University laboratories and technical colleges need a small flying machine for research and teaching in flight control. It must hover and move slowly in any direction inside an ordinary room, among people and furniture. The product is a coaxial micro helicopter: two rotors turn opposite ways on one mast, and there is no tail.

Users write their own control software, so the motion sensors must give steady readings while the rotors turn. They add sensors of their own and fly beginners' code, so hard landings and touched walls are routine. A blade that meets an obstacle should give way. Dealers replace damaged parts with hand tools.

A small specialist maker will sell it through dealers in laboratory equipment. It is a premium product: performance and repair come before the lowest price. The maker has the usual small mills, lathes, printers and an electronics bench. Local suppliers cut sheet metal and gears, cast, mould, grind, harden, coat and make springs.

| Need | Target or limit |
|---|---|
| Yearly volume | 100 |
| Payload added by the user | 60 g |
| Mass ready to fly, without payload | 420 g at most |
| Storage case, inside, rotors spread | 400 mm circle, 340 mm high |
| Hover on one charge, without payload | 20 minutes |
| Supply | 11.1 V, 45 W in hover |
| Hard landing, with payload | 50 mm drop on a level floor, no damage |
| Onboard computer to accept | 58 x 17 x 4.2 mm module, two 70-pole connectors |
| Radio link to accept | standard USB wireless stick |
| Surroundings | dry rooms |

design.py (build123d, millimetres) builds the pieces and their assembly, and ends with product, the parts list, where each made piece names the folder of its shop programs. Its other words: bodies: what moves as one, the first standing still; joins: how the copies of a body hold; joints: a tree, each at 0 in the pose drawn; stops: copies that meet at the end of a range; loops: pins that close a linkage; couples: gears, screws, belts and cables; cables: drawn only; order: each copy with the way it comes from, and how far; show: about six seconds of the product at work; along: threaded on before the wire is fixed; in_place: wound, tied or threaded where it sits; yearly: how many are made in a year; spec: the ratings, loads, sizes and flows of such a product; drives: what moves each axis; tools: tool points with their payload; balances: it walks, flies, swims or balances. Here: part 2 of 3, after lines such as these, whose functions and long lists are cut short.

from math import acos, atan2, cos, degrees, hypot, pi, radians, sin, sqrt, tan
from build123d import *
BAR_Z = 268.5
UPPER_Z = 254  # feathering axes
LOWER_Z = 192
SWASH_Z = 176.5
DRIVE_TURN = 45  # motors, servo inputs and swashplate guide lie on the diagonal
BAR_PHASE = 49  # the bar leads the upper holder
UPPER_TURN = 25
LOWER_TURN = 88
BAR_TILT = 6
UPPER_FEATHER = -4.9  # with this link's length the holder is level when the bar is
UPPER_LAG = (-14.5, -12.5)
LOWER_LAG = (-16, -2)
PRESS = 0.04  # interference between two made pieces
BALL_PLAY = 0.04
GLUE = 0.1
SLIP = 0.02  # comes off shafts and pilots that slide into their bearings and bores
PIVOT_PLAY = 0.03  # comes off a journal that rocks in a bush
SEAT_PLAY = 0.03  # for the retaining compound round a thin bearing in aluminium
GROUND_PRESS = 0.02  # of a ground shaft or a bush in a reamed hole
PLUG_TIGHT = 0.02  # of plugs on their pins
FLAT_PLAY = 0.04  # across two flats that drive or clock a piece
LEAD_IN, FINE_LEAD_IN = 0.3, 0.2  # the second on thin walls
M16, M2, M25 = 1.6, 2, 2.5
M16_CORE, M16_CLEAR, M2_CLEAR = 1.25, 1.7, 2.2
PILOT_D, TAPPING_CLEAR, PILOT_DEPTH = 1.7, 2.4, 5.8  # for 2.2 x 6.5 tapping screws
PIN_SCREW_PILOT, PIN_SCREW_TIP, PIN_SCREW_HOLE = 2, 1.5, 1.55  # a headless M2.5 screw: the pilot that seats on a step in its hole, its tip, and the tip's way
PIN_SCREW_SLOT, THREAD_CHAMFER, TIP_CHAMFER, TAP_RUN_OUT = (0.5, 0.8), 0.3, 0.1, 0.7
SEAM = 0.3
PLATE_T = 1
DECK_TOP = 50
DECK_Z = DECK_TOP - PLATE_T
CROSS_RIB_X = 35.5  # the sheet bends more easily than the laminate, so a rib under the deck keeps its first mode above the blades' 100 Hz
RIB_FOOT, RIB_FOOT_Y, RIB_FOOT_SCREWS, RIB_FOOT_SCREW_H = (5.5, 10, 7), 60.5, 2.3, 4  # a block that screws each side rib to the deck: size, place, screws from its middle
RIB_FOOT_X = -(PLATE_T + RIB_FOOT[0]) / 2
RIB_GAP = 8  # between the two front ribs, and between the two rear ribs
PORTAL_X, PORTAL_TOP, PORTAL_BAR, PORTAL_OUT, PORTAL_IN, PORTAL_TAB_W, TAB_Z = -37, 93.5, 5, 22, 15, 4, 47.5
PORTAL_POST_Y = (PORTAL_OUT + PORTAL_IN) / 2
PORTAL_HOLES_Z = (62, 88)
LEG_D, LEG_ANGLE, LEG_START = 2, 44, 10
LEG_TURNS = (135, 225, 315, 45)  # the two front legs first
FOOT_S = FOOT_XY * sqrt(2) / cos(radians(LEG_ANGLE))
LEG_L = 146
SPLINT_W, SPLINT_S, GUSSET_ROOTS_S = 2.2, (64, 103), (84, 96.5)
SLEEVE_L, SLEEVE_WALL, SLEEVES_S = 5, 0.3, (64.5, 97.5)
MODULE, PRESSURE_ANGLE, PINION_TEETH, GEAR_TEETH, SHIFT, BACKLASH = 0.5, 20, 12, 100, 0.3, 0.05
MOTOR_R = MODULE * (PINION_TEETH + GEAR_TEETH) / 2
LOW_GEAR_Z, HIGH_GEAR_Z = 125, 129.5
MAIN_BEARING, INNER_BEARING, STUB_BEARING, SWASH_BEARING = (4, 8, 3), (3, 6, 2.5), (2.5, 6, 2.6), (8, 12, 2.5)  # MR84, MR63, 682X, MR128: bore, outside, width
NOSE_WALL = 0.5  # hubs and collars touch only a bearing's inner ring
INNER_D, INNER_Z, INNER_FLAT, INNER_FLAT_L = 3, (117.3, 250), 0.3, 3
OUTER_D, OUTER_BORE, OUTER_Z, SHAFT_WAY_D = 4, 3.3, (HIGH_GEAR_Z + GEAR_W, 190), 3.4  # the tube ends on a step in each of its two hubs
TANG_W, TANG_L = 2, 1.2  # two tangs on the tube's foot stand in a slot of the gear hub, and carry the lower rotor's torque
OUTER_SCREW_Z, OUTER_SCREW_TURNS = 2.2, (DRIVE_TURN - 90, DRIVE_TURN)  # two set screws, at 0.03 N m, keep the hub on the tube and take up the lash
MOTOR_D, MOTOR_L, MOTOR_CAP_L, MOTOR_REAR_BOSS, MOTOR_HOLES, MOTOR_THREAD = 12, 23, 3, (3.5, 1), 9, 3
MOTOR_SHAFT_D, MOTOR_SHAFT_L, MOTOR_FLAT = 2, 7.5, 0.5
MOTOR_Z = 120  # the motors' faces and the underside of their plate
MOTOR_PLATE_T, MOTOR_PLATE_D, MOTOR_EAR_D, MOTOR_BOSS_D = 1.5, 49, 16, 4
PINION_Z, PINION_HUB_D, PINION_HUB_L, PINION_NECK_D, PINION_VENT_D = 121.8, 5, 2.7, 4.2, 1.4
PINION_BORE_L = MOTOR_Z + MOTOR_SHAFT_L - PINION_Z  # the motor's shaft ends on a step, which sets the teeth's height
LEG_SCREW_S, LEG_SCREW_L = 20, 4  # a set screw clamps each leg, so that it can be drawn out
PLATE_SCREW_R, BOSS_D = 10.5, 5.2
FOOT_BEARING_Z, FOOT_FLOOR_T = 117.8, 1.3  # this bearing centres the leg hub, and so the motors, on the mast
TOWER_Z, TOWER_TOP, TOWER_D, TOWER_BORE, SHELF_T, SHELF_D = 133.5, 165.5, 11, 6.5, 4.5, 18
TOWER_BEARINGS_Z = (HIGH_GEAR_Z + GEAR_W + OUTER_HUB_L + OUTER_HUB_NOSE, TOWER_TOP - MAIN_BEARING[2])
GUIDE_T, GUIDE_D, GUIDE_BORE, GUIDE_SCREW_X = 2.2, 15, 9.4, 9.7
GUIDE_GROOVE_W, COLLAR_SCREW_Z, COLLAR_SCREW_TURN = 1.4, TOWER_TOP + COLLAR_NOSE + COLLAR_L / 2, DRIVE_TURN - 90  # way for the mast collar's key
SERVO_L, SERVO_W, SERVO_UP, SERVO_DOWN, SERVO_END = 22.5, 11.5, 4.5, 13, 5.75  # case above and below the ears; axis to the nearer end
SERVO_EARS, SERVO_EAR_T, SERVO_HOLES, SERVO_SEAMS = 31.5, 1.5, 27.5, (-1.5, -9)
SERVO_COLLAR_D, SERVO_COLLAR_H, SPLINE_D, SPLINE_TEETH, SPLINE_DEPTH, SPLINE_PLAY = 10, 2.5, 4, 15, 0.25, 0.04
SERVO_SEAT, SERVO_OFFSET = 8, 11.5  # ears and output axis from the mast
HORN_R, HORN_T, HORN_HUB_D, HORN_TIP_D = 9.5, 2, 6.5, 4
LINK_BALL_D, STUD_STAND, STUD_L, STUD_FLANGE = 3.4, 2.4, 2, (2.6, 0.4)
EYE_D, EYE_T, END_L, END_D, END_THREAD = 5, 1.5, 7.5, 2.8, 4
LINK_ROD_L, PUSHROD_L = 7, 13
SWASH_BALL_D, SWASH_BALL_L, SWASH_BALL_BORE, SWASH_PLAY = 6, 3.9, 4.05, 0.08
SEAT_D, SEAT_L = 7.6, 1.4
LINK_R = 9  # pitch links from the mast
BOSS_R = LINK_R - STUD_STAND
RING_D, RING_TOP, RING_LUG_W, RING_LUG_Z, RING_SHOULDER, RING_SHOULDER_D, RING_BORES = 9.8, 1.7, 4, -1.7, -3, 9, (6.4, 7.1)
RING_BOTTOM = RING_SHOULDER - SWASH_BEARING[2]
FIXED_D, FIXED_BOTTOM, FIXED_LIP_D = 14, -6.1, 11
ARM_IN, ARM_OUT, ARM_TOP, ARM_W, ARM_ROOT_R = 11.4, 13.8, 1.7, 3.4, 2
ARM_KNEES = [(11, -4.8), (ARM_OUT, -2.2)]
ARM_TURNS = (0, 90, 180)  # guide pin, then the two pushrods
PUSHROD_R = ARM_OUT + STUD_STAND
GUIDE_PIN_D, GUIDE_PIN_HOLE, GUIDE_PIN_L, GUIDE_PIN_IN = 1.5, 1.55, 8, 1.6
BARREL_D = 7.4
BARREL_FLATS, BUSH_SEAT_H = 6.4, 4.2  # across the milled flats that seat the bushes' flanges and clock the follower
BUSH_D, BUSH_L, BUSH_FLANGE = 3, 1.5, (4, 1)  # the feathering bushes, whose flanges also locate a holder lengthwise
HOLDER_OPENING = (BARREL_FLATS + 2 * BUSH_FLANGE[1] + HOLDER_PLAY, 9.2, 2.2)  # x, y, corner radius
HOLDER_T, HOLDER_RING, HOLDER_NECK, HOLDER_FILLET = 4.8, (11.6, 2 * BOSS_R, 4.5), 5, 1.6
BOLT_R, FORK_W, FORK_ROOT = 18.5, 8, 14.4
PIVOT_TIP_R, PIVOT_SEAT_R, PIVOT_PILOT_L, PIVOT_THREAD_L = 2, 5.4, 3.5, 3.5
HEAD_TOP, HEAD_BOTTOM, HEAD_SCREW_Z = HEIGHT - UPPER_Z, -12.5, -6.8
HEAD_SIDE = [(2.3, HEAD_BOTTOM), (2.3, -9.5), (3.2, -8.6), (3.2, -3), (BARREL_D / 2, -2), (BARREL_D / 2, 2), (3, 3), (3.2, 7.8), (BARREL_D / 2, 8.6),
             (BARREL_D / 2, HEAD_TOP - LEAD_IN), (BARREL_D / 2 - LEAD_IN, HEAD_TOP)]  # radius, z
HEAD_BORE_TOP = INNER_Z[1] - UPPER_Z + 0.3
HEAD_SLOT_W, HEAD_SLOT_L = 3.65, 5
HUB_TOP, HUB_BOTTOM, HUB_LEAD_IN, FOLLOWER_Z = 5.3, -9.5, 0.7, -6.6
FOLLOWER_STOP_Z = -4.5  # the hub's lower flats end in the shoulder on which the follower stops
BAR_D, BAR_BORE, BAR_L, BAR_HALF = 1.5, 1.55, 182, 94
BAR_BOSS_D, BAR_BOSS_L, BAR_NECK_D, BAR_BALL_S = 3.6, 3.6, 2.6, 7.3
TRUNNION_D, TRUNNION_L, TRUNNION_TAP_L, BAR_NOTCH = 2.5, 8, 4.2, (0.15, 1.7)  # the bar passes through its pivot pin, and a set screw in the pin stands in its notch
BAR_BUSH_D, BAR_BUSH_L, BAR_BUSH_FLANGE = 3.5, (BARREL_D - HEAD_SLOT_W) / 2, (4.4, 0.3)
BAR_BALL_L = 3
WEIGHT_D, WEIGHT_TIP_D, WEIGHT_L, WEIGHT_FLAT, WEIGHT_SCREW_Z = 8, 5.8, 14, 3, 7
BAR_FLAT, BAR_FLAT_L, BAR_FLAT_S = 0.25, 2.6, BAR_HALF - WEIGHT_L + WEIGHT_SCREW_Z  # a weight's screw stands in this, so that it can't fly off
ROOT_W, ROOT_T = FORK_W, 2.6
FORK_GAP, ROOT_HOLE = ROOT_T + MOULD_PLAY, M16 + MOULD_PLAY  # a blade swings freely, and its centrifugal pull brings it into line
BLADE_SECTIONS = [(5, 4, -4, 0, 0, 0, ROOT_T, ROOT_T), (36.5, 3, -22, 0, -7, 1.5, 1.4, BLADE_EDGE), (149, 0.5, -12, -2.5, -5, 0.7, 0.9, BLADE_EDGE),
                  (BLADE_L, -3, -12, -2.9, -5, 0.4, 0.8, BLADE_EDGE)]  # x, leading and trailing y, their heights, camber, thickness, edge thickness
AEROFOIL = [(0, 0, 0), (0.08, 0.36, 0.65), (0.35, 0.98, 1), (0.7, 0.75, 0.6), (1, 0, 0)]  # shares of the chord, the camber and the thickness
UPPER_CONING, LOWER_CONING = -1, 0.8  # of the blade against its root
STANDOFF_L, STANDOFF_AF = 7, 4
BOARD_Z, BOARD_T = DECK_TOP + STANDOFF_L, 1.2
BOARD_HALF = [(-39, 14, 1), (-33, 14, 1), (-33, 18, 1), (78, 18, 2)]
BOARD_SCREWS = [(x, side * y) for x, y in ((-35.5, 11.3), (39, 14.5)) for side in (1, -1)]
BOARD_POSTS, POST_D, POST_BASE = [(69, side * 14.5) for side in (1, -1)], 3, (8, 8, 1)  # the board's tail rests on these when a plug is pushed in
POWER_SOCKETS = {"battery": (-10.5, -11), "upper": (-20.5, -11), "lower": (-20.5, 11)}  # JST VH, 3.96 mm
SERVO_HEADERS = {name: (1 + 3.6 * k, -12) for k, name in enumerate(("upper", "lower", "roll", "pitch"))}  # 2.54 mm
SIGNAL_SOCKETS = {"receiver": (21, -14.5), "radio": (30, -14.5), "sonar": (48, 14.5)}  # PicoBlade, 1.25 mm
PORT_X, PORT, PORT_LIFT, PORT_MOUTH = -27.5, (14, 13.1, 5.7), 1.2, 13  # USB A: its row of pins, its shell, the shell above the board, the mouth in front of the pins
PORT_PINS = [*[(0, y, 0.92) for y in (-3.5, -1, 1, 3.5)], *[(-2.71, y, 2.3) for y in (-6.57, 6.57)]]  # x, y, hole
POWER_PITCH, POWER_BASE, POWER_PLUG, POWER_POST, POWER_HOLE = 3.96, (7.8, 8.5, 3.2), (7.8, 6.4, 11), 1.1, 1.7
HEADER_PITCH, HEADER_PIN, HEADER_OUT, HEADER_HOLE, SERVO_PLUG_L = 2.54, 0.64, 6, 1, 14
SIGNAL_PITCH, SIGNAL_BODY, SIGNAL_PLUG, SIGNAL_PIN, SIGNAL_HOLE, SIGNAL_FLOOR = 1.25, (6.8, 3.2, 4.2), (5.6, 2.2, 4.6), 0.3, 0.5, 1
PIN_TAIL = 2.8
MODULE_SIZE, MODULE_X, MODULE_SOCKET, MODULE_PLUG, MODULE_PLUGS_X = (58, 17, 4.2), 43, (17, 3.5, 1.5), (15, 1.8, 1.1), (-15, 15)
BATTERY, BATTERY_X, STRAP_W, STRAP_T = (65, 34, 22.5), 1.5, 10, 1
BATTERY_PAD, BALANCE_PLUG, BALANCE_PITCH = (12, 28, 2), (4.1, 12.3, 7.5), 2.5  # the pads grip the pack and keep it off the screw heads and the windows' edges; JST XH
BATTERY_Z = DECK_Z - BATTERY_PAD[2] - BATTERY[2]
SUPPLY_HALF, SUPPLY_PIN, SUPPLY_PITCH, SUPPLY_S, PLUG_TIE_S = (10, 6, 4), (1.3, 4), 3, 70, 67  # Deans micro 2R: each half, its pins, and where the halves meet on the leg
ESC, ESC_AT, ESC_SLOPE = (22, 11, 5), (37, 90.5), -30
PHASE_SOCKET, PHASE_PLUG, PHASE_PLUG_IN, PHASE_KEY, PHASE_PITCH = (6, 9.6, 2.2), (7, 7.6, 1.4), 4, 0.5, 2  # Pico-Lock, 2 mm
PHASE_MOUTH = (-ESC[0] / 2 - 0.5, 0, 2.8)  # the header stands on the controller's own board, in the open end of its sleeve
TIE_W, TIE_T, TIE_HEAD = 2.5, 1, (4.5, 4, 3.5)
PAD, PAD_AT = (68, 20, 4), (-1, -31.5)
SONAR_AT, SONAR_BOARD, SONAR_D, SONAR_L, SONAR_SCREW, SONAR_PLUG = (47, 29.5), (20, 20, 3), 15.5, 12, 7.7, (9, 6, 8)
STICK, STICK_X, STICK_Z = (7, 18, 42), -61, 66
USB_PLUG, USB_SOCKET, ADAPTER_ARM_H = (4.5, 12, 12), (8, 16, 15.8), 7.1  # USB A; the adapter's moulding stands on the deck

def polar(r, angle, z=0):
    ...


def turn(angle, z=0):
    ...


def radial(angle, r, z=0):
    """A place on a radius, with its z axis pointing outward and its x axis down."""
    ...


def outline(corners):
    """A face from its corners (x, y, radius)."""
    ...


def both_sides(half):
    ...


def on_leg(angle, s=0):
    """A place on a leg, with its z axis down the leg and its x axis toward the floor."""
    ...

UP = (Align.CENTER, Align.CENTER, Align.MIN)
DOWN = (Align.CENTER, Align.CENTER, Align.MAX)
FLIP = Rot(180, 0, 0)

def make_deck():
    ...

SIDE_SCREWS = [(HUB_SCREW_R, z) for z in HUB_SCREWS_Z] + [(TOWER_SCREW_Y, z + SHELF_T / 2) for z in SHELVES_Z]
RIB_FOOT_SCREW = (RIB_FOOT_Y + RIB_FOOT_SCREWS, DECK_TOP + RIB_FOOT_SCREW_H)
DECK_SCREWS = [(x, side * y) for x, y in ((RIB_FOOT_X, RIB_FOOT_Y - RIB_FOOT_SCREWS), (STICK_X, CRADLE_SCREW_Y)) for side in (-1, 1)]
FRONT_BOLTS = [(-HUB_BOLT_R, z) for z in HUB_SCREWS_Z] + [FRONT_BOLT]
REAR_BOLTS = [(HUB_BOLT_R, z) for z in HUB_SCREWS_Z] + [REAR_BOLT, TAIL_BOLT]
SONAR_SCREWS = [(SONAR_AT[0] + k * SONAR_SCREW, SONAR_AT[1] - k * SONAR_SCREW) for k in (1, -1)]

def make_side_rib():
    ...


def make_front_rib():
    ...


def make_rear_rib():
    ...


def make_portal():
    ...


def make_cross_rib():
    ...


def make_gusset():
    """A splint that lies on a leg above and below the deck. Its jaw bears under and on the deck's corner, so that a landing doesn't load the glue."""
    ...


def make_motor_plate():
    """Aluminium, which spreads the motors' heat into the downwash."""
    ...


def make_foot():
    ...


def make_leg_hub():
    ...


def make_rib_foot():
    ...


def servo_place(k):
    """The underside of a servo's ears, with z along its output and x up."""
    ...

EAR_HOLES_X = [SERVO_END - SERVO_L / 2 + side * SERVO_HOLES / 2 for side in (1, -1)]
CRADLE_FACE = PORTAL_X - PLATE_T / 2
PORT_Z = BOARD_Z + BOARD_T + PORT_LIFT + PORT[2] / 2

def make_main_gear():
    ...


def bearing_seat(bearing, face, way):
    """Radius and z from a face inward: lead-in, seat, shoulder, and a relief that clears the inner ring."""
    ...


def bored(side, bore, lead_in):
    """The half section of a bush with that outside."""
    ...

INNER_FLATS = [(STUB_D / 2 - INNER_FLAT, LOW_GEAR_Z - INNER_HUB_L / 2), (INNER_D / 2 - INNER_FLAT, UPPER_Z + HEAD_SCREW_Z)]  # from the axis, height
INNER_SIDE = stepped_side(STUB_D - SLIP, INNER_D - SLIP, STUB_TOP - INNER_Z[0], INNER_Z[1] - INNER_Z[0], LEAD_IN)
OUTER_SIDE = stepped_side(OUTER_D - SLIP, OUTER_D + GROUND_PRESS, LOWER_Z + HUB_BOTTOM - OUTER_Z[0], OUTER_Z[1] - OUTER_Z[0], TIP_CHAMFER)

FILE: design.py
def make_inner_shaft():
    with BuildPart() as shaft:
        with BuildSketch(Plane.XZ):
            Polygon((0, 0), *INNER_SIDE, (0, INNER_SIDE[-1][1]), align=None)
        revolve()
        with Locations(*[(0, side * (r + INNER_FLAT), z - INNER_Z[0]) for side in (1, -1) for r, z in INNER_FLATS]):  # for the set screws
            Box(INNER_D, 2 * INNER_FLAT, INNER_FLAT_L, mode=Mode.SUBTRACT)
    return shaft.part


def make_outer_shaft():
    """A hardened tube, whose top is pressed into the lower rotor's hub, and whose foot ends in two tangs."""
    with BuildPart() as shaft:
        with BuildSketch(Plane.XZ):
            Polygon((OUTER_BORE / 2, 0), *OUTER_SIDE, (OUTER_BORE / 2, OUTER_SIDE[-1][1]), align=None)
        revolve()
        with PolarLocations((TANG_W - FLAT_PLAY) / 2, 2):
            Box(OUTER_D, 2 * OUTER_D, TANG_L, align=(Align.MIN, Align.CENTER, Align.MIN), mode=Mode.SUBTRACT)
    return shaft.part


# radius and z from the slotted end: thread, pilot, the shoulder on z = 0, tip
PIVOT_SCREW_TOP, PIVOT_TIP_L = PIVOT_PILOT_L + PIVOT_THREAD_L, PIVOT_SEAT_R - PIVOT_TIP_R
PILOT_R, TIP_R = (PIN_SCREW_PILOT - SLIP) / 2, (PIN_SCREW_TIP - PIVOT_PLAY) / 2
PIVOT_SCREW_SIDE = [(M25 / 2 - THREAD_CHAMFER, PIVOT_SCREW_TOP), (M25 / 2, PIVOT_SCREW_TOP - THREAD_CHAMFER), (M25 / 2, PIVOT_PILOT_L), (PILOT_R, PIVOT_PILOT_L), (PILOT_R, 0),
                    (TIP_R, 0), (TIP_R, TIP_CHAMFER - PIVOT_TIP_L), (TIP_R - TIP_CHAMFER, -PIVOT_TIP_L)]


def make_pivot_screw():
    with BuildPart() as screw:
        with BuildSketch(Plane.XZ):
            Polygon((0, PIVOT_SCREW_TOP), *PIVOT_SCREW_SIDE, (0, -PIVOT_TIP_L), align=None)
        revolve()
        with Locations((0, 0, PIVOT_SCREW_TOP)):
            Box(2 * M25, *PIN_SCREW_SLOT, align=DOWN, mode=Mode.SUBTRACT)
    return screw.part


# ================================================================ swashplate
def make_swash_ball():
    with BuildPart() as ball:
        Sphere((SWASH_BALL_D - SWASH_PLAY) / 2)
        Box(SWASH_BALL_D, SWASH_BALL_D, SWASH_BALL_L, mode=Mode.INTERSECT)
        Hole(SWASH_BALL_BORE / 2)
    return ball.part


def make_swash_seat():
    with BuildPart() as seat:
        Cylinder((SEAT_D + PRESS) / 2, SEAT_L, align=UP)
        Sphere(SWASH_BALL_D / 2, mode=Mode.SUBTRACT)
    return seat.part


def turning_ring_outline():
    with BuildSketch() as sketch:
        Circle(RING_D / 2)
        Rectangle(RING_LUG_W, 2 * BOSS_R)
        fillet([v for v in sketch.vertices() if abs(abs(v.X) - RING_LUG_W / 2) < 0.01 and abs(v.Y) < RING_D / 2], HOLDER_FILLET)
    return sketch.sketch


TURNING_RING_BORE = [(SEAT_D / 2 + LEAD_IN, RING_TOP), (SEAT_D / 2, RING_TOP - LEAD_IN), (SEAT_D / 2, -SEAT_L), (RING_BORES[0] / 2, -SEAT_L), (RING_BORES[1] / 2, RING_BOTTOM)]
TURNING_SEAT_R = (SWASH_BEARING[0] - SEAT_PLAY) / 2


def make_turning_ring():
    with BuildPart() as ring:
        extrude(Pos(0, 0, RING_LUG_Z) * turning_ring_outline(), RING_TOP - RING_LUG_Z)
        with Locations((0, 0, RING_LUG_Z)):
            Cylinder(RING_SHOULDER_D / 2, RING_LUG_Z - RING_SHOULDER, align=DOWN)
            Cylinder(TURNING_SEAT_R, RING_LUG_Z - RING_BOTTOM, align=DOWN)
        with BuildSketch(Plane.XZ):
            Polygon((0, RING_BOTTOM), *TURNING_RING_BORE[::-1], (0, RING_TOP), align=None)
        revolve(mode=Mode.SUBTRACT)
        with Locations(Rot(90, 0, 0)):
            Hole(M16 / 2)
    return ring.part


def fixed_ring_outline():
    with BuildSketch() as sketch:
        Circle(FIXED_D / 2)
        for angle in ARM_TURNS:
            Rectangle(ARM_OUT, ARM_W, rotation=angle, align=(Align.MIN, Align.CENTER))
        fillet([v for v in sketch.vertices() if abs(hypot(v.X, v.Y) - FIXED_D / 2) < 0.01], ARM_ROOT_R)
    return sketch.sketch


FIXED_SEAT_R = (SWASH_BEARING[1] + SEAT_PLAY) / 2
FIXED_RING_INSIDE = [(ARM_IN, ARM_TOP), (ARM_IN, RING_SHOULDER), (FIXED_SEAT_R + LEAD_IN, RING_SHOULDER), (FIXED_SEAT_R, RING_SHOULDER - LEAD_IN),
                     (FIXED_SEAT_R, RING_BOTTOM), (FIXED_LIP_D / 2, RING_BOTTOM), (FIXED_LIP_D / 2, FIXED_BOTTOM)]
FIXED_RING_OUTSIDE = [(FIXED_D / 2, FIXED_BOTTOM), *ARM_KNEES, (ARM_OUT, ARM_TOP)]


def make_fixed_ring():
    with BuildPart() as ring:
        with BuildSketch(Plane.XZ):
            Polygon(*FIXED_RING_INSIDE, *FIXED_RING_OUTSIDE, align=None)
        revolve()
        extrude(fixed_ring_outline(), ARM_OUT, both=True, mode=Mode.INTERSECT)
        with Locations(radial(ARM_TURNS[0], ARM_OUT)):
            Hole(GUIDE_PIN_HOLE / 2, GUIDE_PIN_IN)
        with Locations(*[radial(angle, ARM_OUT) for angle in ARM_TURNS[1:]]):
            Hole(M16 / 2, ARM_OUT - ARM_IN + 1)
    return ring.part


# ================================================================ rotor heads
def holder_outline():
    with BuildSketch() as sketch:
        RectangleRounded(*HOLDER_RING)
        half = [(HOLDER_RING[0] / 4, HOLDER_NECK / 2, 0), (FORK_ROOT - 4.5, HOLDER_NECK / 2, 3), (FORK_ROOT - 1.5, FORK_W / 2, 2), (BOLT_R, FORK_W / 2, 0)]
        with PolarLocations(0, 2):
            add(outline(both_sides(half)))
        with PolarLocations(BOLT_R, 2):
            Circle(FORK_W / 2)
        fillet([v for v in sketch.vertices() if abs(abs(v.Y) - HOLDER_NECK / 2) < 0.01 and abs(v.X) < HOLDER_RING[0] / 2], HOLDER_FILLET)
    return sketch.sketch


def make_holder():
    with BuildPart() as holder:
        extrude(holder_outline(), HOLDER_T / 2, both=True)
        with BuildSketch():
            RectangleRounded(*HOLDER_OPENING)
        extrude(amount=HOLDER_T, both=True, mode=Mode.SUBTRACT)
        chamfer([edge for face in holder.faces().filter_by(Plane.XY) for edge in face.inner_wires()[0].edges()], LEAD_IN)
        with PolarLocations(FORK_ROOT, 2):
            Box(BOLT_R, 2 * FORK_W, FORK_GAP, align=(Align.MIN, Align.CENTER, Align.CENTER), mode=Mode.SUBTRACT)
        with PolarLocations(BOLT_R, 2):  # the lower jaw is tapped, and a nut locks the screw against it without drawing the jaws together
            Hole(M16 / 2)
            Cylinder(M16_CLEAR / 2, HOLDER_T, align=UP, mode=Mode.SUBTRACT)
        for d, start in ((PIN_SCREW_HOLE, 0), (PIN_SCREW_PILOT, PIVOT_SEAT_R), (M25, PIVOT_SEAT_R + PIVOT_PILOT_L - TAP_RUN_OUT)):  # a pivot screw's tip, pilot and thread
            with Locations(*[radial(a, start) for a in (0, 180)]):
                Cylinder(d / 2, FORK_ROOT - start, align=UP, mode=Mode.SUBTRACT)
        with Locations(Rot(90, 0, 0)):
            Hole(M16 / 2)
    return holder.part


BUSH_SEAT_Z, FOLLOWER_SEAT_Z = (-BUSH_SEAT_H / 2, BUSH_SEAT_H / 2), (HUB_BOTTOM, FOLLOWER_STOP_Z)


def barrel_flats(low, high):
    """What two flats take off a barrel between those heights."""
    with BuildPart() as flats:
        with Locations((0, 0, low)), PolarLocations(BARREL_FLATS / 2, 2):
            Box(BARREL_D, BARREL_D, high - low, align=(Align.MIN, Align.CENTER, Align.MIN))
    return flats.part


def make_upper_head():
    bar_z = BAR_Z - UPPER_Z
    with BuildPart() as head:
        with BuildSketch(Plane.XZ):
            Polygon((0, HEAD_BOTTOM), *HEAD_SIDE, (0, HEAD_TOP), align=None)
        revolve()
        with Locations(Pos(0, 0, HEAD_BOTTOM) * FLIP):
            CounterSinkHole(INNER_D / 2, INNER_D / 2 + LEAD_IN, HEAD_BORE_TOP - HEAD_BOTTOM, 90)
        with BuildSketch(Plane(radial(BAR_PHASE, 0, bar_z))):
            SlotOverall(HEAD_SLOT_L, HEAD_SLOT_W)
        extrude(amount=BARREL_D, both=True, mode=Mode.SUBTRACT)
        with Locations(radial(BAR_PHASE + 90, 0, bar_z)):
            Hole(BAR_BUSH_D / 2)
        add(barrel_flats(*BUSH_SEAT_Z), mode=Mode.SUBTRACT)
        with Locations(radial(0, 0)):
            Hole(BUSH_D / 2)
        with Locations(radial(90, 0, HEAD_SCREW_Z)):
            Hole(M16 / 2)
    return head.part


HUB_SEAT, HUB_STEP_Z = bearing_seat(INNER_BEARING, HUB_TOP, -1), OUTER_Z[1] - LOWER_Z


def make_lower_hub():
    with BuildPart() as hub:
        with Locations((0, 0, HUB_BOTTOM)):
            Cylinder(BARREL_D / 2, HUB_TOP - HUB_BOTTOM, align=UP)
        chamfer(hub.edges().sort_by(Axis.Z)[-1], LEAD_IN)
        chamfer(hub.edges().sort_by(Axis.Z)[0], HUB_LEAD_IN)
        for span in (BUSH_SEAT_Z, FOLLOWER_SEAT_Z):
            add(barrel_flats(*span), mode=Mode.SUBTRACT)
        with Locations(Pos(0, 0, HUB_BOTTOM) * FLIP):
            CounterSinkHole(OUTER_D / 2, OUTER_D / 2 + LEAD_IN, HUB_STEP_Z - HUB_BOTTOM, 90)
            Hole(SHAFT_WAY_D / 2)
        with BuildSketch(Plane.XZ):
            Polygon((0, HUB_TOP), *HUB_SEAT, (0, HUB_SEAT[-1][1]), align=None)
        revolve(mode=Mode.SUBTRACT)
        with Locations(radial(0, 0)):
            Hole(BUSH_D / 2)
    return hub.part


BAR_CENTRE_END = BAR_BALL_S - BAR_BALL_L / 2


def make_bar_centre():
    with BuildPart() as centre:
        Cylinder(BAR_BOSS_D / 2, BAR_BOSS_L)
        with Locations((0, 0, BAR_CENTRE_END)):
            Cylinder(BAR_NECK_D / 2, BAR_CENTRE_END + BAR_BALL_S + BAR_BALL_L / 2 - 0.3, align=DOWN)
        with Locations((0, 0, -BAR_BALL_S)):  # balances the link's ball
            Sphere(BAR_BOSS_D / 2)
        split(bisect_by=Plane.XY.offset(-BAR_BALL_S - BAR_BALL_L / 2))
        Hole(BAR_BORE / 2)
        with Locations(Rot(90, 0, 0)):
            Hole(TRUNNION_D / 2)
    return centre.part


def make_trunnion():
    with BuildPart() as pin:
        Cylinder((TRUNNION_D - PIVOT_PLAY) / 2, TRUNNION_L)
        chamfer(pin.edges().filter_by(GeomType.CIRCLE), TIP_CHAMFER)
        with Locations((0, 0, TRUNNION_L / 2)):
            Hole(M16 / 2, TRUNNION_TAP_L)
            Hole(M16_CORE / 2)
        with Locations(Rot(90, 0, 0)):
            Hole(BAR_BORE / 2)
    return pin.part


def bush_side(d, length, flange):
    """Radius and z from the tip to the flange, whose underside lies on z = 0."""
    r = (d + GROUND_PRESS) / 2
    return [(r - TIP_CHAMFER, -length), (r, 2 * TIP_CHAMFER - length), (r, 0), (flange[0] / 2, 0), (flange[0] / 2, flange[1])]


def flanged_bush(bore, side):
    with BuildPart() as bush:
        with BuildSketch(Plane.XZ):
            Polygon(*bored(side, bore, TIP_CHAMFER), align=None)
        revolve()
    return bush.part


BAR_BUSH_SIDE = bush_side(BAR_BUSH_D, BAR_BUSH_L, BAR_BUSH_FLANGE)


def make_bar_bush():
    return flanged_bush(TRUNNION_D, BAR_BUSH_SIDE)


def make_bar():
    with BuildPart() as bar:
        Cylinder(BAR_D / 2, BAR_L)
        with Locations(*[(BAR_D / 2, 0, side * BAR_FLAT_S) for side in (1, -1)]):
            Box(2 * BAR_FLAT, BAR_D, BAR_FLAT_L, mode=Mode.SUBTRACT)
        with Locations((0, BAR_D / 2, 0)):
            Box(BAR_D, 2 * BAR_NOTCH[0], BAR_NOTCH[1], mode=Mode.SUBTRACT)
    return bar.part


WEIGHT_SIDE = [(WEIGHT_TIP_D / 2, 0), (WEIGHT_D / 2, WEIGHT_L - WEIGHT_FLAT), (WEIGHT_D / 2, WEIGHT_L - 0.6), (WEIGHT_D / 2 - 0.6, WEIGHT_L)]
WEIGHT_BORE_L = BAR_L / 2 - BAR_HALF + WEIGHT_L


def make_weight():
    with BuildPart() as weight:
        with BuildSketch(Plane.XZ):
            Polygon((0, 0), *WEIGHT_SIDE, (0, WEIGHT_L), align=None)
        revolve()
        with Locations(FLIP):
            CounterSinkHole(BAR_BORE / 2, BAR_BORE / 2 + LEAD_IN, WEIGHT_BORE_L, 90)
        with Locations(radial(0, 0, WEIGHT_SCREW_Z)):
            Cylinder(M2 / 2, WEIGHT_D, align=UP, mode=Mode.SUBTRACT)
    return weight.part


def threaded_rod(length):
    with BuildPart() as rod:
        Cylinder(M16 / 2, length)
    return rod.part


def make_pushrod():
    return threaded_rod(PUSHROD_L)


def make_link_rod():
    return threaded_rod(LINK_ROD_L)


def aerofoil_line(section, hand, side):
    """From a section's leading edge to its trailing edge: the upper face (side 1), the camber line (0) or the lower face (-1)."""
    x, front, back, front_z, back_z, camber, thick, edge = section
    rise = (x - BLADE_SECTIONS[0][0]) * tan(radians(UPPER_CONING if hand > 0 else LOWER_CONING))
    points = [(x, hand * (front + s * (back - front)), rise + front_z + s * (back_z - front_z) + c * camber + side * (edge + t * (thick - edge)) / 2) for s, c, t in AEROFOIL]
    return Edge.make_spline([Vector(p) for p in points], parameters=[s for s, _, _ in AEROFOIL])


def blade(hand):
    """Moulded in one cavity for each hand; a rotor takes two that weigh and balance alike."""
    wires = []
    for section in BLADE_SECTIONS:
        top, bottom = (aerofoil_line(section, hand, side) for side in (1, -1))
        wires.append(Wire([top, Edge.make_line(top @ 1, bottom @ 1), bottom, Edge.make_line(bottom @ 0, top @ 0)]))
    with BuildPart() as part:
        Cylinder(ROOT_W / 2, ROOT_T)
        chamfer(part.edges().filter_by(GeomType.CIRCLE), LEAD_IN)
        Box(BLADE_SECTIONS[0][0], ROOT_W, ROOT_T, align=(Align.MIN, Align.CENTER, Align.CENTER))
        Hole(ROOT_HOLE / 2)
        add(Solid.make_loft(wires, ruled=True))
    return part.part


def make_upper_blade():
    return blade(1)


def make_lower_blade():
    return blade(-1)


# ================================================================ main board
def row(centre, pitch, count, along):
    return [(centre[0] + (k - (count - 1) / 2) * pitch * along[0], centre[1] + (k - (count - 1) / 2) * pitch * along[1]) for k in range(count)]


def make_main_board():
    with BuildPart() as board:
        with BuildSketch():
            add(outline(both_sides(BOARD_HALF)))
            with Locations(*BOARD_SCREWS):
                Circle(M2_CLEAR / 2, mode=Mode.SUBTRACT)
            for sockets, pitch, count, along, d in ((POWER_SOCKETS, POWER_PITCH, 2, (1, 0), POWER_HOLE), (SERVO_HEADERS, HEADER_PITCH, 3, (0, 1), HEADER_HOLE),
                                                    (SIGNAL_SOCKETS, SIGNAL_PITCH, 4, (1, 0), SIGNAL_HOLE)):
                with Locations(*[pin for at in sockets.values() for pin in row(at, pitch, count, along)]):
                    Circle(d / 2, mode=Mode.SUBTRACT)
            for x, y, d in PORT_PINS:
                with Locations((PORT_X + x, y)):
                    Circle(d / 2, mode=Mode.SUBTRACT)
        extrude(amount=BOARD_T)
    return board.part


# ================================================================ bought parts
def make_screw(d, length, head_d, head_h, socket=None):
    """A cap screw if it has a hexagon socket, else a pan head with a cross."""
    with BuildPart() as screw:
        Cylinder(head_d / 2, head_h, align=UP)
        fillet(screw.edges().sort_by(Axis.Z)[-1], 0.2 if socket else 0.55 * head_h)
        Cylinder(d / 2, length, align=DOWN)
        chamfer(screw.edges().sort_by(Axis.Z)[0], 0.12 * d)
        with BuildSketch(Plane.XY.offset(head_h)):
            if socket:
                RegularPolygon(socket / 2, 6, major_radius=False)
            else:
                Rectangle(0.55 * head_d, 0.12 * head_d)
                Rectangle(0.12 * head_d, 0.55 * head_d)
        extrude(amount=-0.55 * head_h, mode=Mode.SUBTRACT)
    return screw.part


def make_set_screw(d, length, socket):
    with BuildPart() as screw:
        Cylinder(d / 2, length, align=DOWN)
        chamfer(screw.edges().sort_by(Axis.Z)[0], 0.12 * d)
        with BuildSketch():
            RegularPolygon(socket / 2, 6, major_radius=False)
        extrude(amount=-0.4 * length, mode=Mode.SUBTRACT)
    return screw.part


def make_hexagon(d, flats, height):
    """A nut or a standoff."""
    with BuildPart() as nut:
        with BuildSketch():
            RegularPolygon(flats / 2, 6, major_radius=False)
            Circle(d / 2, mode=Mode.SUBTRACT)
        extrude(amount=height)
    return nut.part


def make_lock_nut():
    """ISO 10511 M2."""
    with BuildPart() as nut:
        add(make_hexagon(M2, 4, 1.6))
        with Locations((0, 0, 1.6)):
            Cone(1.9, 1.6, 0.6, align=UP)
        Hole(M2 / 2)
    return nut.part


def make_dowel(d, length):
    with BuildPart() as dowel:
        Cylinder(d / 2, length, align=UP)
        chamfer(dowel.edges().filter_by(GeomType.CIRCLE), d / 10)
    return dowel.part


def make_leg():
    with BuildPart() as leg:
        Cylinder(LEG_D / 2, LEG_L, align=UP)
    return leg.part


def make_bearing_ring(size, outer):
    """The outer ring carries the shields."""
    bore, outside, width = size
    land = bore / 2 + NOSE_WALL
    with BuildPart() as ring:
        Cylinder(outside / 2 if outer else land, width, align=UP)
        Hole(land + 0.03 if outer else bore / 2)
        if outer:
            with Locations((0, 0, 0), (0, 0, width)):
                Hole(outside / 2 - NOSE_WALL - 0.1, 0.2)
    return ring.part


def make_motor_stator():
    with BuildPart() as stator:
        Cylinder(MOTOR_D / 2, MOTOR_L, align=DOWN)
        chamfer(stator.edges().filter_by(GeomType.CIRCLE), LEAD_IN)
        Cylinder((MOTOR_BOSS_D - SLIP) / 2, 1, align=UP)
        with Locations((0, 0, -MOTOR_L)):
            Cylinder(MOTOR_REAR_BOSS[0] / 2, MOTOR_REAR_BOSS[1], align=DOWN)
        with Locations((0, 0, MOTOR_CAP_L - MOTOR_L)):  # the end cap's seam
            Torus(MOTOR_D / 2, SEAM / 2, mode=Mode.SUBTRACT)
        Hole(MOTOR_SHAFT_D / 2 + 0.02, MOTOR_L - 1)
        with Locations((0, 0, -MOTOR_L / 2)):
            Cylinder(2.7, MOTOR_L - 8, mode=Mode.SUBTRACT)  # room for the magnet
        with GridLocations(0, MOTOR_HOLES, 1, 2):
            Hole(M16 / 2, MOTOR_THREAD)
    return stator.part


def make_motor_rotor():
    with BuildPart() as rotor:
        with Locations((0, 0, MOTOR_SHAFT_L)):
            Cylinder((MOTOR_SHAFT_D - SLIP / 2) / 2, MOTOR_SHAFT_L + MOTOR_L - 1.5, align=DOWN)
            chamfer(rotor.edges().sort_by(Axis.Z)[-1], TIP_CHAMFER)
            with Locations((MOTOR_SHAFT_D / 2, 0)):
                Box(2 * MOTOR_FLAT, MOTOR_SHAFT_D, PINION_BORE_L, align=DOWN, mode=Mode.SUBTRACT)
        with Locations((0, 0, -MOTOR_L / 2)):
            Cylinder(2.5, MOTOR_L - 8.1)
    return rotor.part


HORN_Z = PUSHROD_R + STUD_STAND - SERVO_SEAT  # the horn's inner face above the ears
COLLAR_TOP = SERVO_UP + SERVO_COLLAR_H
SPLINE_TOP = HORN_Z + HORN_T - 1


def make_servo_case():
    middle = SERVO_END - SERVO_L / 2
    with BuildPart() as case:
        with Locations((middle, 0, SERVO_UP)):
            Box(SERVO_L, SERVO_W, SERVO_UP + SERVO_DOWN, align=DOWN)
        fillet(case.edges().filter_by(Axis.Z), 0.6)
        with BuildSketch(*[Plane.XY.offset(z) for z in SERVO_SEAMS]):
            with Locations((middle, 0)):
                Rectangle(SERVO_L, SERVO_W)
                RectangleRounded(SERVO_L - SEAM, SERVO_W - SEAM, 0.5, mode=Mode.SUBTRACT)
        extrude(amount=SEAM, mode=Mode.SUBTRACT)
        with BuildSketch():
            with Locations((middle, 0)):
                RectangleRounded(SERVO_EARS, SERVO_W, 1)
            with Locations(*[(x, 0) for x in EAR_HOLES_X]):
                Circle(TAPPING_CLEAR / 2, mode=Mode.SUBTRACT)
        extrude(amount=SERVO_EAR_T)
        with Locations((0, 0, SERVO_UP)):
            Cylinder(SERVO_COLLAR_D / 2, SERVO_COLLAR_H, align=UP)
            with Locations((-SERVO_COLLAR_D / 2 - 1, 0)):
                Cylinder(SERVO_COLLAR_D / 4, SERVO_COLLAR_H, align=UP)
        with Locations((0, 0, COLLAR_TOP)):
            Hole(SPLINE_D / 2 + 0.03, 4)
    return case.part


def spline(d):
    return [tuple(polar(d / 2 - k % 2 * SPLINE_DEPTH, 180 * k / SPLINE_TEETH))[:2] for k in range(2 * SPLINE_TEETH)]

def make_servo_output():
    with BuildPart() as output:
        with BuildSketch(Plane.XY.offset(COLLAR_TOP)):
            Polygon(*spline(SPLINE_D), align=None)
        extrude(amount=SPLINE_TOP - COLLAR_TOP)
        with Locations((0, 0, COLLAR_TOP)):
            Cylinder(SPLINE_D / 2, 3.95, align=DOWN)
        with Locations((0, 0, SPLINE_TOP)):
            Hole(M2 / 2, 4)
    return output.part


def make_servo_horn():
    """Points along +y."""
    with BuildPart() as horn:
        with Locations((0, 0, HORN_Z + HORN_T)):
            Cylinder(HORN_HUB_D / 2, HORN_Z + HORN_T - COLLAR_TOP - 0.8, align=DOWN)
        with BuildSketch(Plane.XY.offset(HORN_Z)):
            Polygon((HORN_HUB_D / 2 - 0.3, 0), (HORN_TIP_D / 2, HORN_R), (-HORN_TIP_D / 2, HORN_R), (0.3 - HORN_HUB_D / 2, 0), align=None)
            with Locations((0, HORN_R)):
                Circle(HORN_TIP_D / 2)
                Circle(M16 / 2, mode=Mode.SUBTRACT)
        extrude(amount=HORN_T)
        with BuildSketch():
            Polygon(*spline(SPLINE_D + SPLINE_PLAY), align=None)
        extrude(amount=SPLINE_TOP, mode=Mode.SUBTRACT)
        Hole(M2_CLEAR / 2)
    return horn.part


def make_ball_stud():
    """The ball's centre is the origin, and the thread points to -z."""
    with BuildPart() as stud:
        Sphere(LINK_BALL_D / 2)
        Cylinder(M16 / 2, STUD_STAND + STUD_L, align=DOWN)
        with Locations((0, 0, -STUD_STAND)):
            Cylinder(STUD_FLANGE[0] / 2, STUD_FLANGE[1], align=UP)
        with BuildSketch(Plane.XY.offset(LINK_BALL_D / 2)):
            RegularPolygon(0.65, 6, major_radius=False)
        extrude(amount=-1.2, mode=Mode.SUBTRACT)
    return stud.part


def make_bored_ball():
    with BuildPart() as ball:
        Sphere(LINK_BALL_D / 2)
        Hole((BAR_D + GLUE) / 2)
    return ball.part


def make_ball_end():
    """The eye lies about z, and the shank points along +x."""
    with BuildPart() as end:
        with BuildSketch():
            Polygon((2, 0), (END_L, 0), (END_L, END_D / 2), (END_L - END_THREAD + 0.3, END_D / 2), (2, EYE_T / 2 - 0.1), align=None)
        revolve(axis=Axis.X)
        Cylinder(EYE_D / 2, EYE_T)
        Sphere((LINK_BALL_D + BALL_PLAY) / 2, mode=Mode.SUBTRACT)
        with Locations(radial(0, END_L)):
            Hole(M16 / 2, END_THREAD)
    return end.part


def make_block(size, radius):
    """A sleeved, potted or shielded unit, standing on z = 0."""
    with BuildPart() as block:
        Box(*size, align=UP)
        fillet(block.edges(), radius)
    return block.part


def make_band(length, width, radius, wall, across, head=None):
    """A strap, tie or sleeve drawn round a bundle of that length and width, which runs along z."""
    with BuildPart() as band:
        with BuildSketch():
            RectangleRounded(length + 2 * wall, width + 2 * wall, radius + wall)
            RectangleRounded(length, width, radius, mode=Mode.SUBTRACT)
        extrude(amount=across / 2, both=True)
        if head:
            with Locations((length / 2 + head[2] / 2, 0, 0)):
                Box(head[2], head[0], head[1])
    return band.part


def make_sleeve():
    """Shrunk round a leg and the splint that lies on it."""
    with BuildPart() as sleeve:
        for grow, mode in ((SLEEVE_WALL, Mode.ADD), (0, Mode.SUBTRACT)):
            with BuildSketch():
                Circle(LEG_D / 2 + grow)
                Polygon((0, LEG_D / 2 + grow), (-LEG_D / 2 - SPLINT_W - grow, PLATE_T / 2 + grow), (-LEG_D / 2 - SPLINT_W - grow, -PLATE_T / 2 - grow), (0, -LEG_D / 2 - grow), align=None)
            extrude(amount=SLEEVE_L, mode=mode)
    return sleeve.part


def make_board_post():
    with BuildPart() as post:
        Box(*POST_BASE, align=UP)
        Cylinder(POST_D / 2, STANDOFF_L, align=UP)
    return post.part


def make_power_socket():
    with BuildPart() as socket:
        Box(*POWER_BASE, align=UP)
        with Locations((0, (POWER_BASE[1] + POWER_PLUG[1]) / 4 + 0.05, 0)):  # latch wall, which keys the plug
            Box(POWER_PITCH, (POWER_BASE[1] - POWER_PLUG[1]) / 2 - 0.1, POWER_BASE[2] + 6, align=UP)
        with Locations(*[(*at, -PIN_TAIL) for at in row((0, 0), POWER_PITCH, 2, (1, 0))]):
            Box(POWER_POST, POWER_POST, PIN_TAIL + POWER_BASE[2] + 7.5, align=UP)
    return socket.part


def make_power_plug():
    with BuildPart() as plug:
        Box(*POWER_PLUG, align=UP)
        fillet(plug.edges().filter_by(Axis.Z), 0.6)
        with GridLocations(POWER_PITCH, 0, 2, 1):
            Box(POWER_POST - PLUG_TIGHT, POWER_POST - PLUG_TIGHT, 8, align=UP, mode=Mode.SUBTRACT)
    return plug.part


def make_servo_header():
    with BuildPart() as header:
        Box(HEADER_PITCH, 3 * HEADER_PITCH, HEADER_PITCH, align=UP)
        with Locations(*[(*at, -PIN_TAIL) for at in row((0, 0), HEADER_PITCH, 3, (0, 1))]):
            Box(HEADER_PIN, HEADER_PIN, PIN_TAIL + HEADER_PITCH + HEADER_OUT, align=UP)
    return header.part


def make_servo_plug():
    with BuildPart() as plug:
        Box(HEADER_PITCH, 3 * HEADER_PITCH, SERVO_PLUG_L, align=UP)
        chamfer(plug.edges().filter_by(Axis.Z).group_by(Axis.X)[0], 0.5)
        with GridLocations(0, HEADER_PITCH, 1, 3):
            Box(HEADER_PIN - PLUG_TIGHT, HEADER_PIN - PLUG_TIGHT, HEADER_OUT + 0.5, align=UP, mode=Mode.SUBTRACT)
    return plug.part


def make_signal_socket():
    with BuildPart() as socket:
        Box(*SIGNAL_BODY, align=UP)
        with Locations((0, 0, SIGNAL_FLOOR)):
            Box(SIGNAL_PLUG[0], SIGNAL_PLUG[1] - PLUG_TIGHT, SIGNAL_PLUG[2], align=UP, mode=Mode.SUBTRACT)
        with GridLocations(SIGNAL_PITCH, 0, 4, 1):
            Box(SIGNAL_PIN, SIGNAL_PIN, PIN_TAIL - 0.5, align=DOWN)
    return socket.part


def phase_plug_section(tight):
    """One corner is cut off as the key."""
    wide, high = PHASE_PLUG[1] / 2, (PHASE_PLUG[2] - tight) / 2
    return Plane.YZ * outline([(-wide, -high, 0), (wide, -high, 0), (wide, high - PHASE_KEY, 0), (wide - PHASE_KEY, high, 0), (-wide, high, 0)])


def make_speed_controller():
    """Its header for the motor opens toward -x."""
    with BuildPart() as controller:
        add(make_block(ESC, 1.2))
        with Locations(PHASE_MOUTH):
            Box(*PHASE_SOCKET, align=(Align.MIN, Align.CENTER, Align.CENTER))
        extrude(Pos(*PHASE_MOUTH) * phase_plug_section(PLUG_TIGHT), PHASE_PLUG_IN, dir=(1, 0, 0), mode=Mode.SUBTRACT)
    return controller.part


def make_phase_plug():
    with BuildPart() as plug:
        extrude(phase_plug_section(0), PHASE_PLUG[0], dir=(-1, 0, 0))
    return plug.part


def make_balance_plug():
    with BuildPart() as plug:
        Box(*BALANCE_PLUG, align=UP)
        with GridLocations(0, BALANCE_PITCH, 1, 4):
            Hole(0.5, BALANCE_PLUG[2] / 2)
    return plug.part


def make_module_socket():
    with BuildPart() as socket:
        Box(*MODULE_SOCKET, align=UP)
        Box(MODULE_PLUG[0], MODULE_PLUG[1] - PLUG_TIGHT, MODULE_PLUG[2] + 0.1, align=UP, mode=Mode.SUBTRACT)
    return socket.part


def make_computer_module():
    """Hangs under z = 0 on its two plugs."""
    with BuildPart() as module:
        Box(*MODULE_SIZE[:2], 1.2, align=DOWN)
        with GridLocations(20, 0, 2, 1):
            Box(12, 12, MODULE_SIZE[2] - MODULE_PLUG[2], align=DOWN)
        with Locations(*[(x, 0, 0) for x in MODULE_PLUGS_X]):
            Box(*MODULE_PLUG, align=UP)
    return module.part


def make_sonar():
    with BuildPart() as sonar:
        Box(*SONAR_BOARD, align=UP)
        fillet(sonar.edges().filter_by(Axis.Z), 1)
        Cylinder(SONAR_D / 2, SONAR_L, align=DOWN)
        with Locations((0, 0, -SONAR_L)):
            Hole(SONAR_D / 2 - 1, 1)
        with Locations(*[(x - SONAR_AT[0], y - SONAR_AT[1]) for x, y in SONAR_SCREWS]):
            Hole(M2_CLEAR / 2)
    return sonar.part


def make_stick():
    with BuildPart() as stick:
        Box(*STICK, align=UP)
        fillet(stick.edges().filter_by(Axis.X).group_by(Axis.Z)[-1], 4)
        fillet(stick.edges().filter_by(Plane.YZ), 1.2)
        with BuildSketch(Plane.YZ):  # the seam between the case's halves
            Rectangle(STICK[1], STICK[2], align=(Align.CENTER, Align.MIN))
            add(outline([(side * (STICK[1] - SEAM) / 2, z, r) for side, z, r in ((1, 0, 0), (1, STICK[2] - SEAM / 2, 4), (-1, STICK[2] - SEAM / 2, 4), (-1, 0, 0))]), mode=Mode.SUBTRACT)
        extrude(amount=SEAM / 2, both=True, mode=Mode.SUBTRACT)
        Box(*USB_PLUG, align=DOWN)
    return stick.part


def make_usb_port():
    """Stands on z = 0 with its row of pins on the origin, and opens toward -x."""
    front = (Align.MIN, Align.CENTER, Align.CENTER)
    with BuildPart() as port:
        with Locations((-PORT_MOUTH, 0, PORT_LIFT + PORT[2] / 2)):
            Box(*PORT, align=front)
            Box(USB_PLUG[2] - 2, USB_PLUG[1], USB_PLUG[0] - PLUG_TIGHT, align=front, mode=Mode.SUBTRACT)
        with Locations((1 - PORT[0] / 2, 0)):
            Box(PORT[0] / 2, PORT[1] - 4, PORT_LIFT, align=UP)
        for x, y, d in PORT_PINS:
            with Locations((x, y, PORT_LIFT + 0.3)):
                Box(0.6 * d, 0.4, PORT_LIFT + PIN_TAIL, align=DOWN)
    return port.part


def make_usb_adapter():
    """Its socket opens upward at the origin, and its plug points along +x."""
    reach, rear = PORT_X - PORT_MOUTH - STICK_X - 2, (Align.MIN, Align.CENTER, Align.CENTER)
    with BuildPart() as adapter:
        Box(*USB_SOCKET, align=DOWN)
        with Locations((0, 0, PORT_Z - STICK_Z + 0.2)):
            Box(reach, USB_SOCKET[1], ADAPTER_ARM_H, align=rear)
            Box(reach + USB_PLUG[2], USB_PLUG[1], USB_PLUG[0], align=rear)
        Box(USB_PLUG[0] - PLUG_TIGHT, USB_PLUG[1], USB_PLUG[2] - 0.2, align=DOWN, mode=Mode.SUBTRACT)
    return adapter.part


def make_supply_half(pins):
    """Lies on z = 0 and meets the other half at x = 0; the battery's half has the sockets."""
    d, length = SUPPLY_PIN
    with BuildPart() as half:
        Box(*SUPPLY_HALF, align=(Align.MAX if pins else Align.MIN, Align.CENTER, Align.MIN))
        fillet(half.edges().filter_by(Axis.X), 0.6)
        with Locations(*[Pos(0, side * SUPPLY_PITCH / 2, SUPPLY_HALF[2] / 2) * Rot(0, 90, 0) for side in (1, -1)]):
            if pins:
                Cylinder(d / 2, length, align=UP)
            else:
                Cylinder((d - PLUG_TIGHT) / 2, length + 0.5, align=UP, mode=Mode.SUBTRACT)
    return half.part


# ================================================================ places
DRIVE = turn(DRIVE_TURN)
MOTORS = [DRIVE * Pos(side * MOTOR_R, 0, MOTOR_Z) for side in (-1, 1)]  # for the upper rotor, for the lower rotor
ROTORS = [place * turn(180 / PINION_TEETH) for place in MOTORS]
UPPER = turn(UPPER_TURN, UPPER_Z)
UPPER_HOLDER = UPPER * Rot(UPPER_FEATHER, 0, 0)
LOWER = turn(LOWER_TURN, LOWER_Z)
BAR_PIVOT = turn(UPPER_TURN + BAR_PHASE, BAR_Z)
BAR = BAR_PIVOT * Rot(0, 90 + BAR_TILT, 0)  # z along the bar
SWASH = turn(DRIVE_TURN, SWASH_Z)
RING = turn(LOWER_TURN, SWASH_Z)
GUIDE_PIN = SWASH * radial(ARM_TURNS[0], ARM_OUT - GUIDE_PIN_IN)
SERVOS = [servo_place(k) for k in (0, 1)]
HORNS = [SERVOS[0], SERVOS[1] * Rot(0, 0, 180)]
FORKS = [holder * turn(180 * k) * Pos(BOLT_R, 0, 0) for holder in (UPPER_HOLDER, LOWER) for k in (0, 1)]
BLADES = [fork * turn(lag) for fork, lag in zip(FORKS, UPPER_LAG + LOWER_LAG)]
SIDE_RIBS = [turn(a) * Rot(90, 0, 0) * Pos(0, 0, -PLATE_T / 2) for a in (-90, 90)]
RIB_SIDES = [Pos(0, y, 0) * Rot(90, 0, 0) for y in (-RIB_GAP / 2, RIB_GAP / 2 + PLATE_T)]
ESCS = [rib * Pos(*ESC_AT, 0) * Rot(0, 0, ESC_SLOPE) * FLIP for rib in SIDE_RIBS]
PHASE_SOCKETS = [place * Pos(*PHASE_MOUTH) for place in ESCS]
RIB_FEET = [Pos(RIB_FOOT_X, side * RIB_FOOT_Y, DECK_TOP) * turn(90 - 90 * side) for side in (-1, 1)]
BATTERY_FRONT = BATTERY_X - BATTERY[0] / 2
BALANCE = Pos(BATTERY_FRONT - BALANCE_PLUG[0] / 2, 0, BATTERY_Z + BATTERY[2] - 1) * FLIP
STRAP_H = DECK_TOP - BATTERY_Z
BOARD_TOP = BOARD_Z + BOARD_T
PAD_TOP = DECK_TOP + PAD[2]
SLEEVE_TOP, SLEEVE_BOTTOM = LEG_D / 2 + SPLINT_W + SLEEVE_WALL, LEG_D / 2 + SLEEVE_WALL
LEG_CLAMPS = [on_leg(a, LEG_SCREW_S) * Rot(-90 * side, 0, 0) for a, side in zip(LEG_TURNS, (1, -1, 1, -1))]  # open to the front and rear, clear of the side ribs
LEG_SCREWS = [place * Pos(0, 0, LEG_D / 2 + LEG_SCREW_L) for place in LEG_CLAMPS]
SUPPLY = on_leg(LEG_TURNS[2], SUPPLY_S) * Pos(-SLEEVE_TOP, 0, 0) * Rot(0, -90, 0)

# each link's two balls, with z out of the piece that they are screwed into
LINKS = {
    "bar link": (BAR * Pos(0, 0, BAR_BALL_S), UPPER_HOLDER * radial(90, LINK_R)),
    "pitch link 1": (LOWER * radial(90, LINK_R), RING * radial(90, LINK_R)),
    "pitch link 2": (LOWER * radial(270, LINK_R), RING * radial(270, LINK_R)),
    "roll pushrod": (HORNS[0] * Pos(0, HORN_R, HORN_Z - STUD_STAND) * FLIP, SWASH * radial(ARM_TURNS[2], PUSHROD_R)),
    "pitch pushrod": (HORNS[1] * Pos(0, HORN_R, HORN_Z - STUD_STAND) * FLIP, SWASH * radial(ARM_TURNS[1], PUSHROD_R)),
}
STUDS = [ball for pair in LINKS.values() for ball in pair][1:]


def end_place(ball, other):
    way, axis = (other.position - ball.position).normalized(), Plane(ball).z_dir
    return Location(Plane(ball.position, x_dir=way, z_dir=axis - way * axis.dot(way)))


ENDS = [end_place(*pair) for a, b in LINKS.values() for pair in ((a, b), (b, a))]
RODS = [Location(Plane((a.position + b.position) / 2, z_dir=b.position - a.position)) for a, b in LINKS.values()]
BEARINGS = {"main": [Pos(0, 0, z) for z in TOWER_BEARINGS_Z], "inner": Pos(0, 0, LOWER_Z + HUB_TOP - INNER_BEARING[2]), "stub": [Pos(0, 0, z) for z in (FOOT_BEARING_Z, HIGH_GEAR_Z)]}
TAPPING_SCREWS = [
    *[servo * Pos(x, 0, 0) * FLIP for servo in SERVOS for x in EAR_HOLES_X],
    *[Pos(side * GUIDE_SCREW_X, 0, TOWER_TOP + GUIDE_T) for side in (1, -1)],
    *[DRIVE * Pos(side * PLATE_SCREW_R, 0, MOTOR_Z + MOTOR_PLATE_T) for side in (1, -1)],
    *[Pos(PLATE_T / 2, side * y, z) * Rot(0, 90, 0) for side in (-1, 1) for y, z in SIDE_SCREWS],
    *[Pos(PORTAL_X + PLATE_T / 2, side * PORTAL_POST_Y, PORTAL_HOLES_Z[0]) * Rot(0, 90, 0) for side in (1, -1)],
    *[Pos(*at, DECK_Z) * FLIP for at in DECK_SCREWS],
    *[Pos(PLATE_T / 2, side * RIB_FOOT_SCREW[0], RIB_FOOT_SCREW[1]) * Rot(0, 90, 0) for side in (-1, 1)],
]
PORTAL_SCREWS = [Pos(CRADLE_FACE, side * PORTAL_POST_Y, PORTAL_HOLES_Z[1]) * Rot(0, -90, 0) for side in (1, -1)]  # take a camera or range finder
RIB_BOLTS = [Pos(x, 0, z) * Rot(90 if x > 0 else -90, 0, 0) * Pos(0, 0, RIB_GAP / 2 + PLATE_T) for x, z in FRONT_BOLTS + REAR_BOLTS]  # each from the side that has no motor
PIVOT_SCREWS = [place * radial(a, PIVOT_SEAT_R) for place in (UPPER_HOLDER, LOWER) for a in (0, 180)]
BUSHES = [place * radial(a, BARREL_FLATS / 2) for place in (UPPER, LOWER) for a in (0, 180)]
BAR_BUSHES = [BAR_PIVOT * radial(a, BARREL_D / 2) for a in (90, 270)]
TRUNNION = BAR * Rot(-90, 0, 0)
PINIONS = [place * Pos(0, 0, PINION_Z - MOTOR_Z) for place in ROTORS]
SET_SCREW_L, WEIGHT_SCREW_L = 2, 3
SET_SCREWS = [
    *[radial(UPPER_TURN + a, r + SET_SCREW_L, z) for r, z in INNER_FLATS for a in (90, 270)],
    TRUNNION * Pos(0, 0, BAR_D / 2 - BAR_NOTCH[0] + SET_SCREW_L),
    radial(COLLAR_SCREW_TURN, (OUTER_D - SLIP) / 2 + SET_SCREW_L, COLLAR_SCREW_Z),
    *[place * radial(0, MOTOR_SHAFT_D / 2 - MOTOR_FLAT + SET_SCREW_L, PINION_HUB_L / 2) for place in PINIONS],
    *[radial(a, (OUTER_D - SLIP) / 2 + SET_SCREW_L, OUTER_Z[0] + OUTER_SCREW_Z) for a in OUTER_SCREW_TURNS],
]
WEIGHTS = [BAR * Rot(a, 0, 0) * Pos(0, 0, BAR_HALF - WEIGHT_L) for a in (0, 180)]

if __name__ == "__main__":
    side_rib, front_rib, rear_rib, gusset, leg, foot = make_side_rib(), make_front_rib(), make_rear_rib(), make_gusset(), make_leg(), make_foot()
    main_gear, rib_foot, holder, seat, weight = make_main_gear(), make_rib_foot(), make_holder(), make_swash_seat(), make_weight()
    upper_blade, lower_blade, pushrod, link_rod = make_upper_blade(), make_lower_blade(), make_pushrod(), make_link_rod()
    stator, rotor, servo_case, servo_output = make_motor_stator(), make_motor_rotor(), make_servo_case(), make_servo_output()
    servo_horn, stud, ball_end, sleeve = make_servo_horn(), make_ball_stud(), make_ball_end(), make_sleeve()
    main_outer, main_inner, small_outer, small_inner, stub_outer, stub_inner, swash_outer, swash_inner = [
        make_bearing_ring(size, outer) for size in (MAIN_BEARING, INNER_BEARING, STUB_BEARING, SWASH_BEARING) for outer in (True, False)]
    tapping_screw, rib_bolt = make_screw(2.2, 6.5, 4, 1.6), make_screw(M2, 14, 3.8, 2, 1.5)
    motor_screw, blade_screw, board_screw, sonar_screw = make_screw(M16, 4, 3, 1.6, 1.5), make_screw(M16, 8, 3.2, 1.3), make_screw(M2, 4, 4, 1.6), make_screw(M2, 8, 4, 1.6)
    set_screw, weight_screw = make_set_screw(M16, SET_SCREW_L, 0.7), make_set_screw(M2, WEIGHT_SCREW_L, 0.9)
    leg_screw = make_set_screw(M2, LEG_SCREW_L, 0.9)
    nut, blade_nut, standoff = make_lock_nut(), make_hexagon(M16, 3.2, 1.3), make_hexagon(M2, STANDOFF_AF, STANDOFF_L)
    pivot_screw, pivot_bush, bar_bush = make_pivot_screw(), flanged_bush(PIN_SCREW_TIP, bush_side(BUSH_D, BUSH_L, BUSH_FLANGE)), make_bar_bush()
    phase_plug, portal_nut, board_post = make_phase_plug(), make_hexagon(M2, 4, 1.6), make_board_post()
    esc, esc_tie = make_speed_controller(), make_band(ESC[1] + 0.6, ESC[2] + PLATE_T, 0.1, TIE_T, TIE_W, TIE_HEAD)
    power_socket, power_plug, servo_header, servo_plug = make_power_socket(), make_power_plug(), make_servo_header(), make_servo_plug()
    signal_socket, signal_plug, module_socket = make_signal_socket(), make_block(SIGNAL_PLUG, 0.2), make_module_socket()
    battery_pad, battery_strap = make_block(BATTERY_PAD, 0.3), make_band(STRAP_H, BATTERY[1], 2.5, STRAP_T, STRAP_W)
    assembly = Compound(children=[
        Pos(0, 0, DECK_Z) * make_deck(),  # Deck-1
        Pos(CROSS_RIB_X - PLATE_T / 2, 0, 0) * turn(90) * Rot(90, 0, 0) * make_cross_rib(),  # Cross rib-1
        *[place * side_rib for place in SIDE_RIBS],  # Side rib
        *[place * rib_foot for place in RIB_FEET],  # Rib foot
        *[place * front_rib for place in RIB_SIDES],  # Front rib
        *[place * rear_rib for place in RIB_SIDES],  # Rear rib
        Pos(PORTAL_X - PLATE_T / 2, 0, 0) * turn(90) * Rot(90, 0, 0) * make_portal(),  # Portal-1
        *[place * board_screw for place in PORTAL_SCREWS],  # Portal screw
        *[place * Pos(0, 0, -PLATE_T) * FLIP * portal_nut for place in PORTAL_SCREWS],  # Portal nut
        *[turn(a) * Rot(90, 0, 0) * Pos(0, 0, -PLATE_T / 2) * gusset for a in LEG_TURNS],  # Gusset
        *[place * leg_screw for place in LEG_SCREWS],  # Leg screw
        *[on_leg(a, LEG_START) * leg for a in LEG_TURNS],  # Leg
        *[on_leg(a, FOOT_S) * FLIP * foot for a in LEG_TURNS[:2]],  # Front foot
        *[on_leg(a, FOOT_S) * FLIP * foot for a in LEG_TURNS[2:]],  # Rear foot
        *[on_leg(a, s) * sleeve for a in LEG_TURNS for s in SLEEVES_S],  # Shrink sleeve
        Location() * make_leg_hub(),  # Leg hub-1
        turn(DRIVE_TURN, MOTOR_Z) * make_motor_plate(),  # Motor plate-1
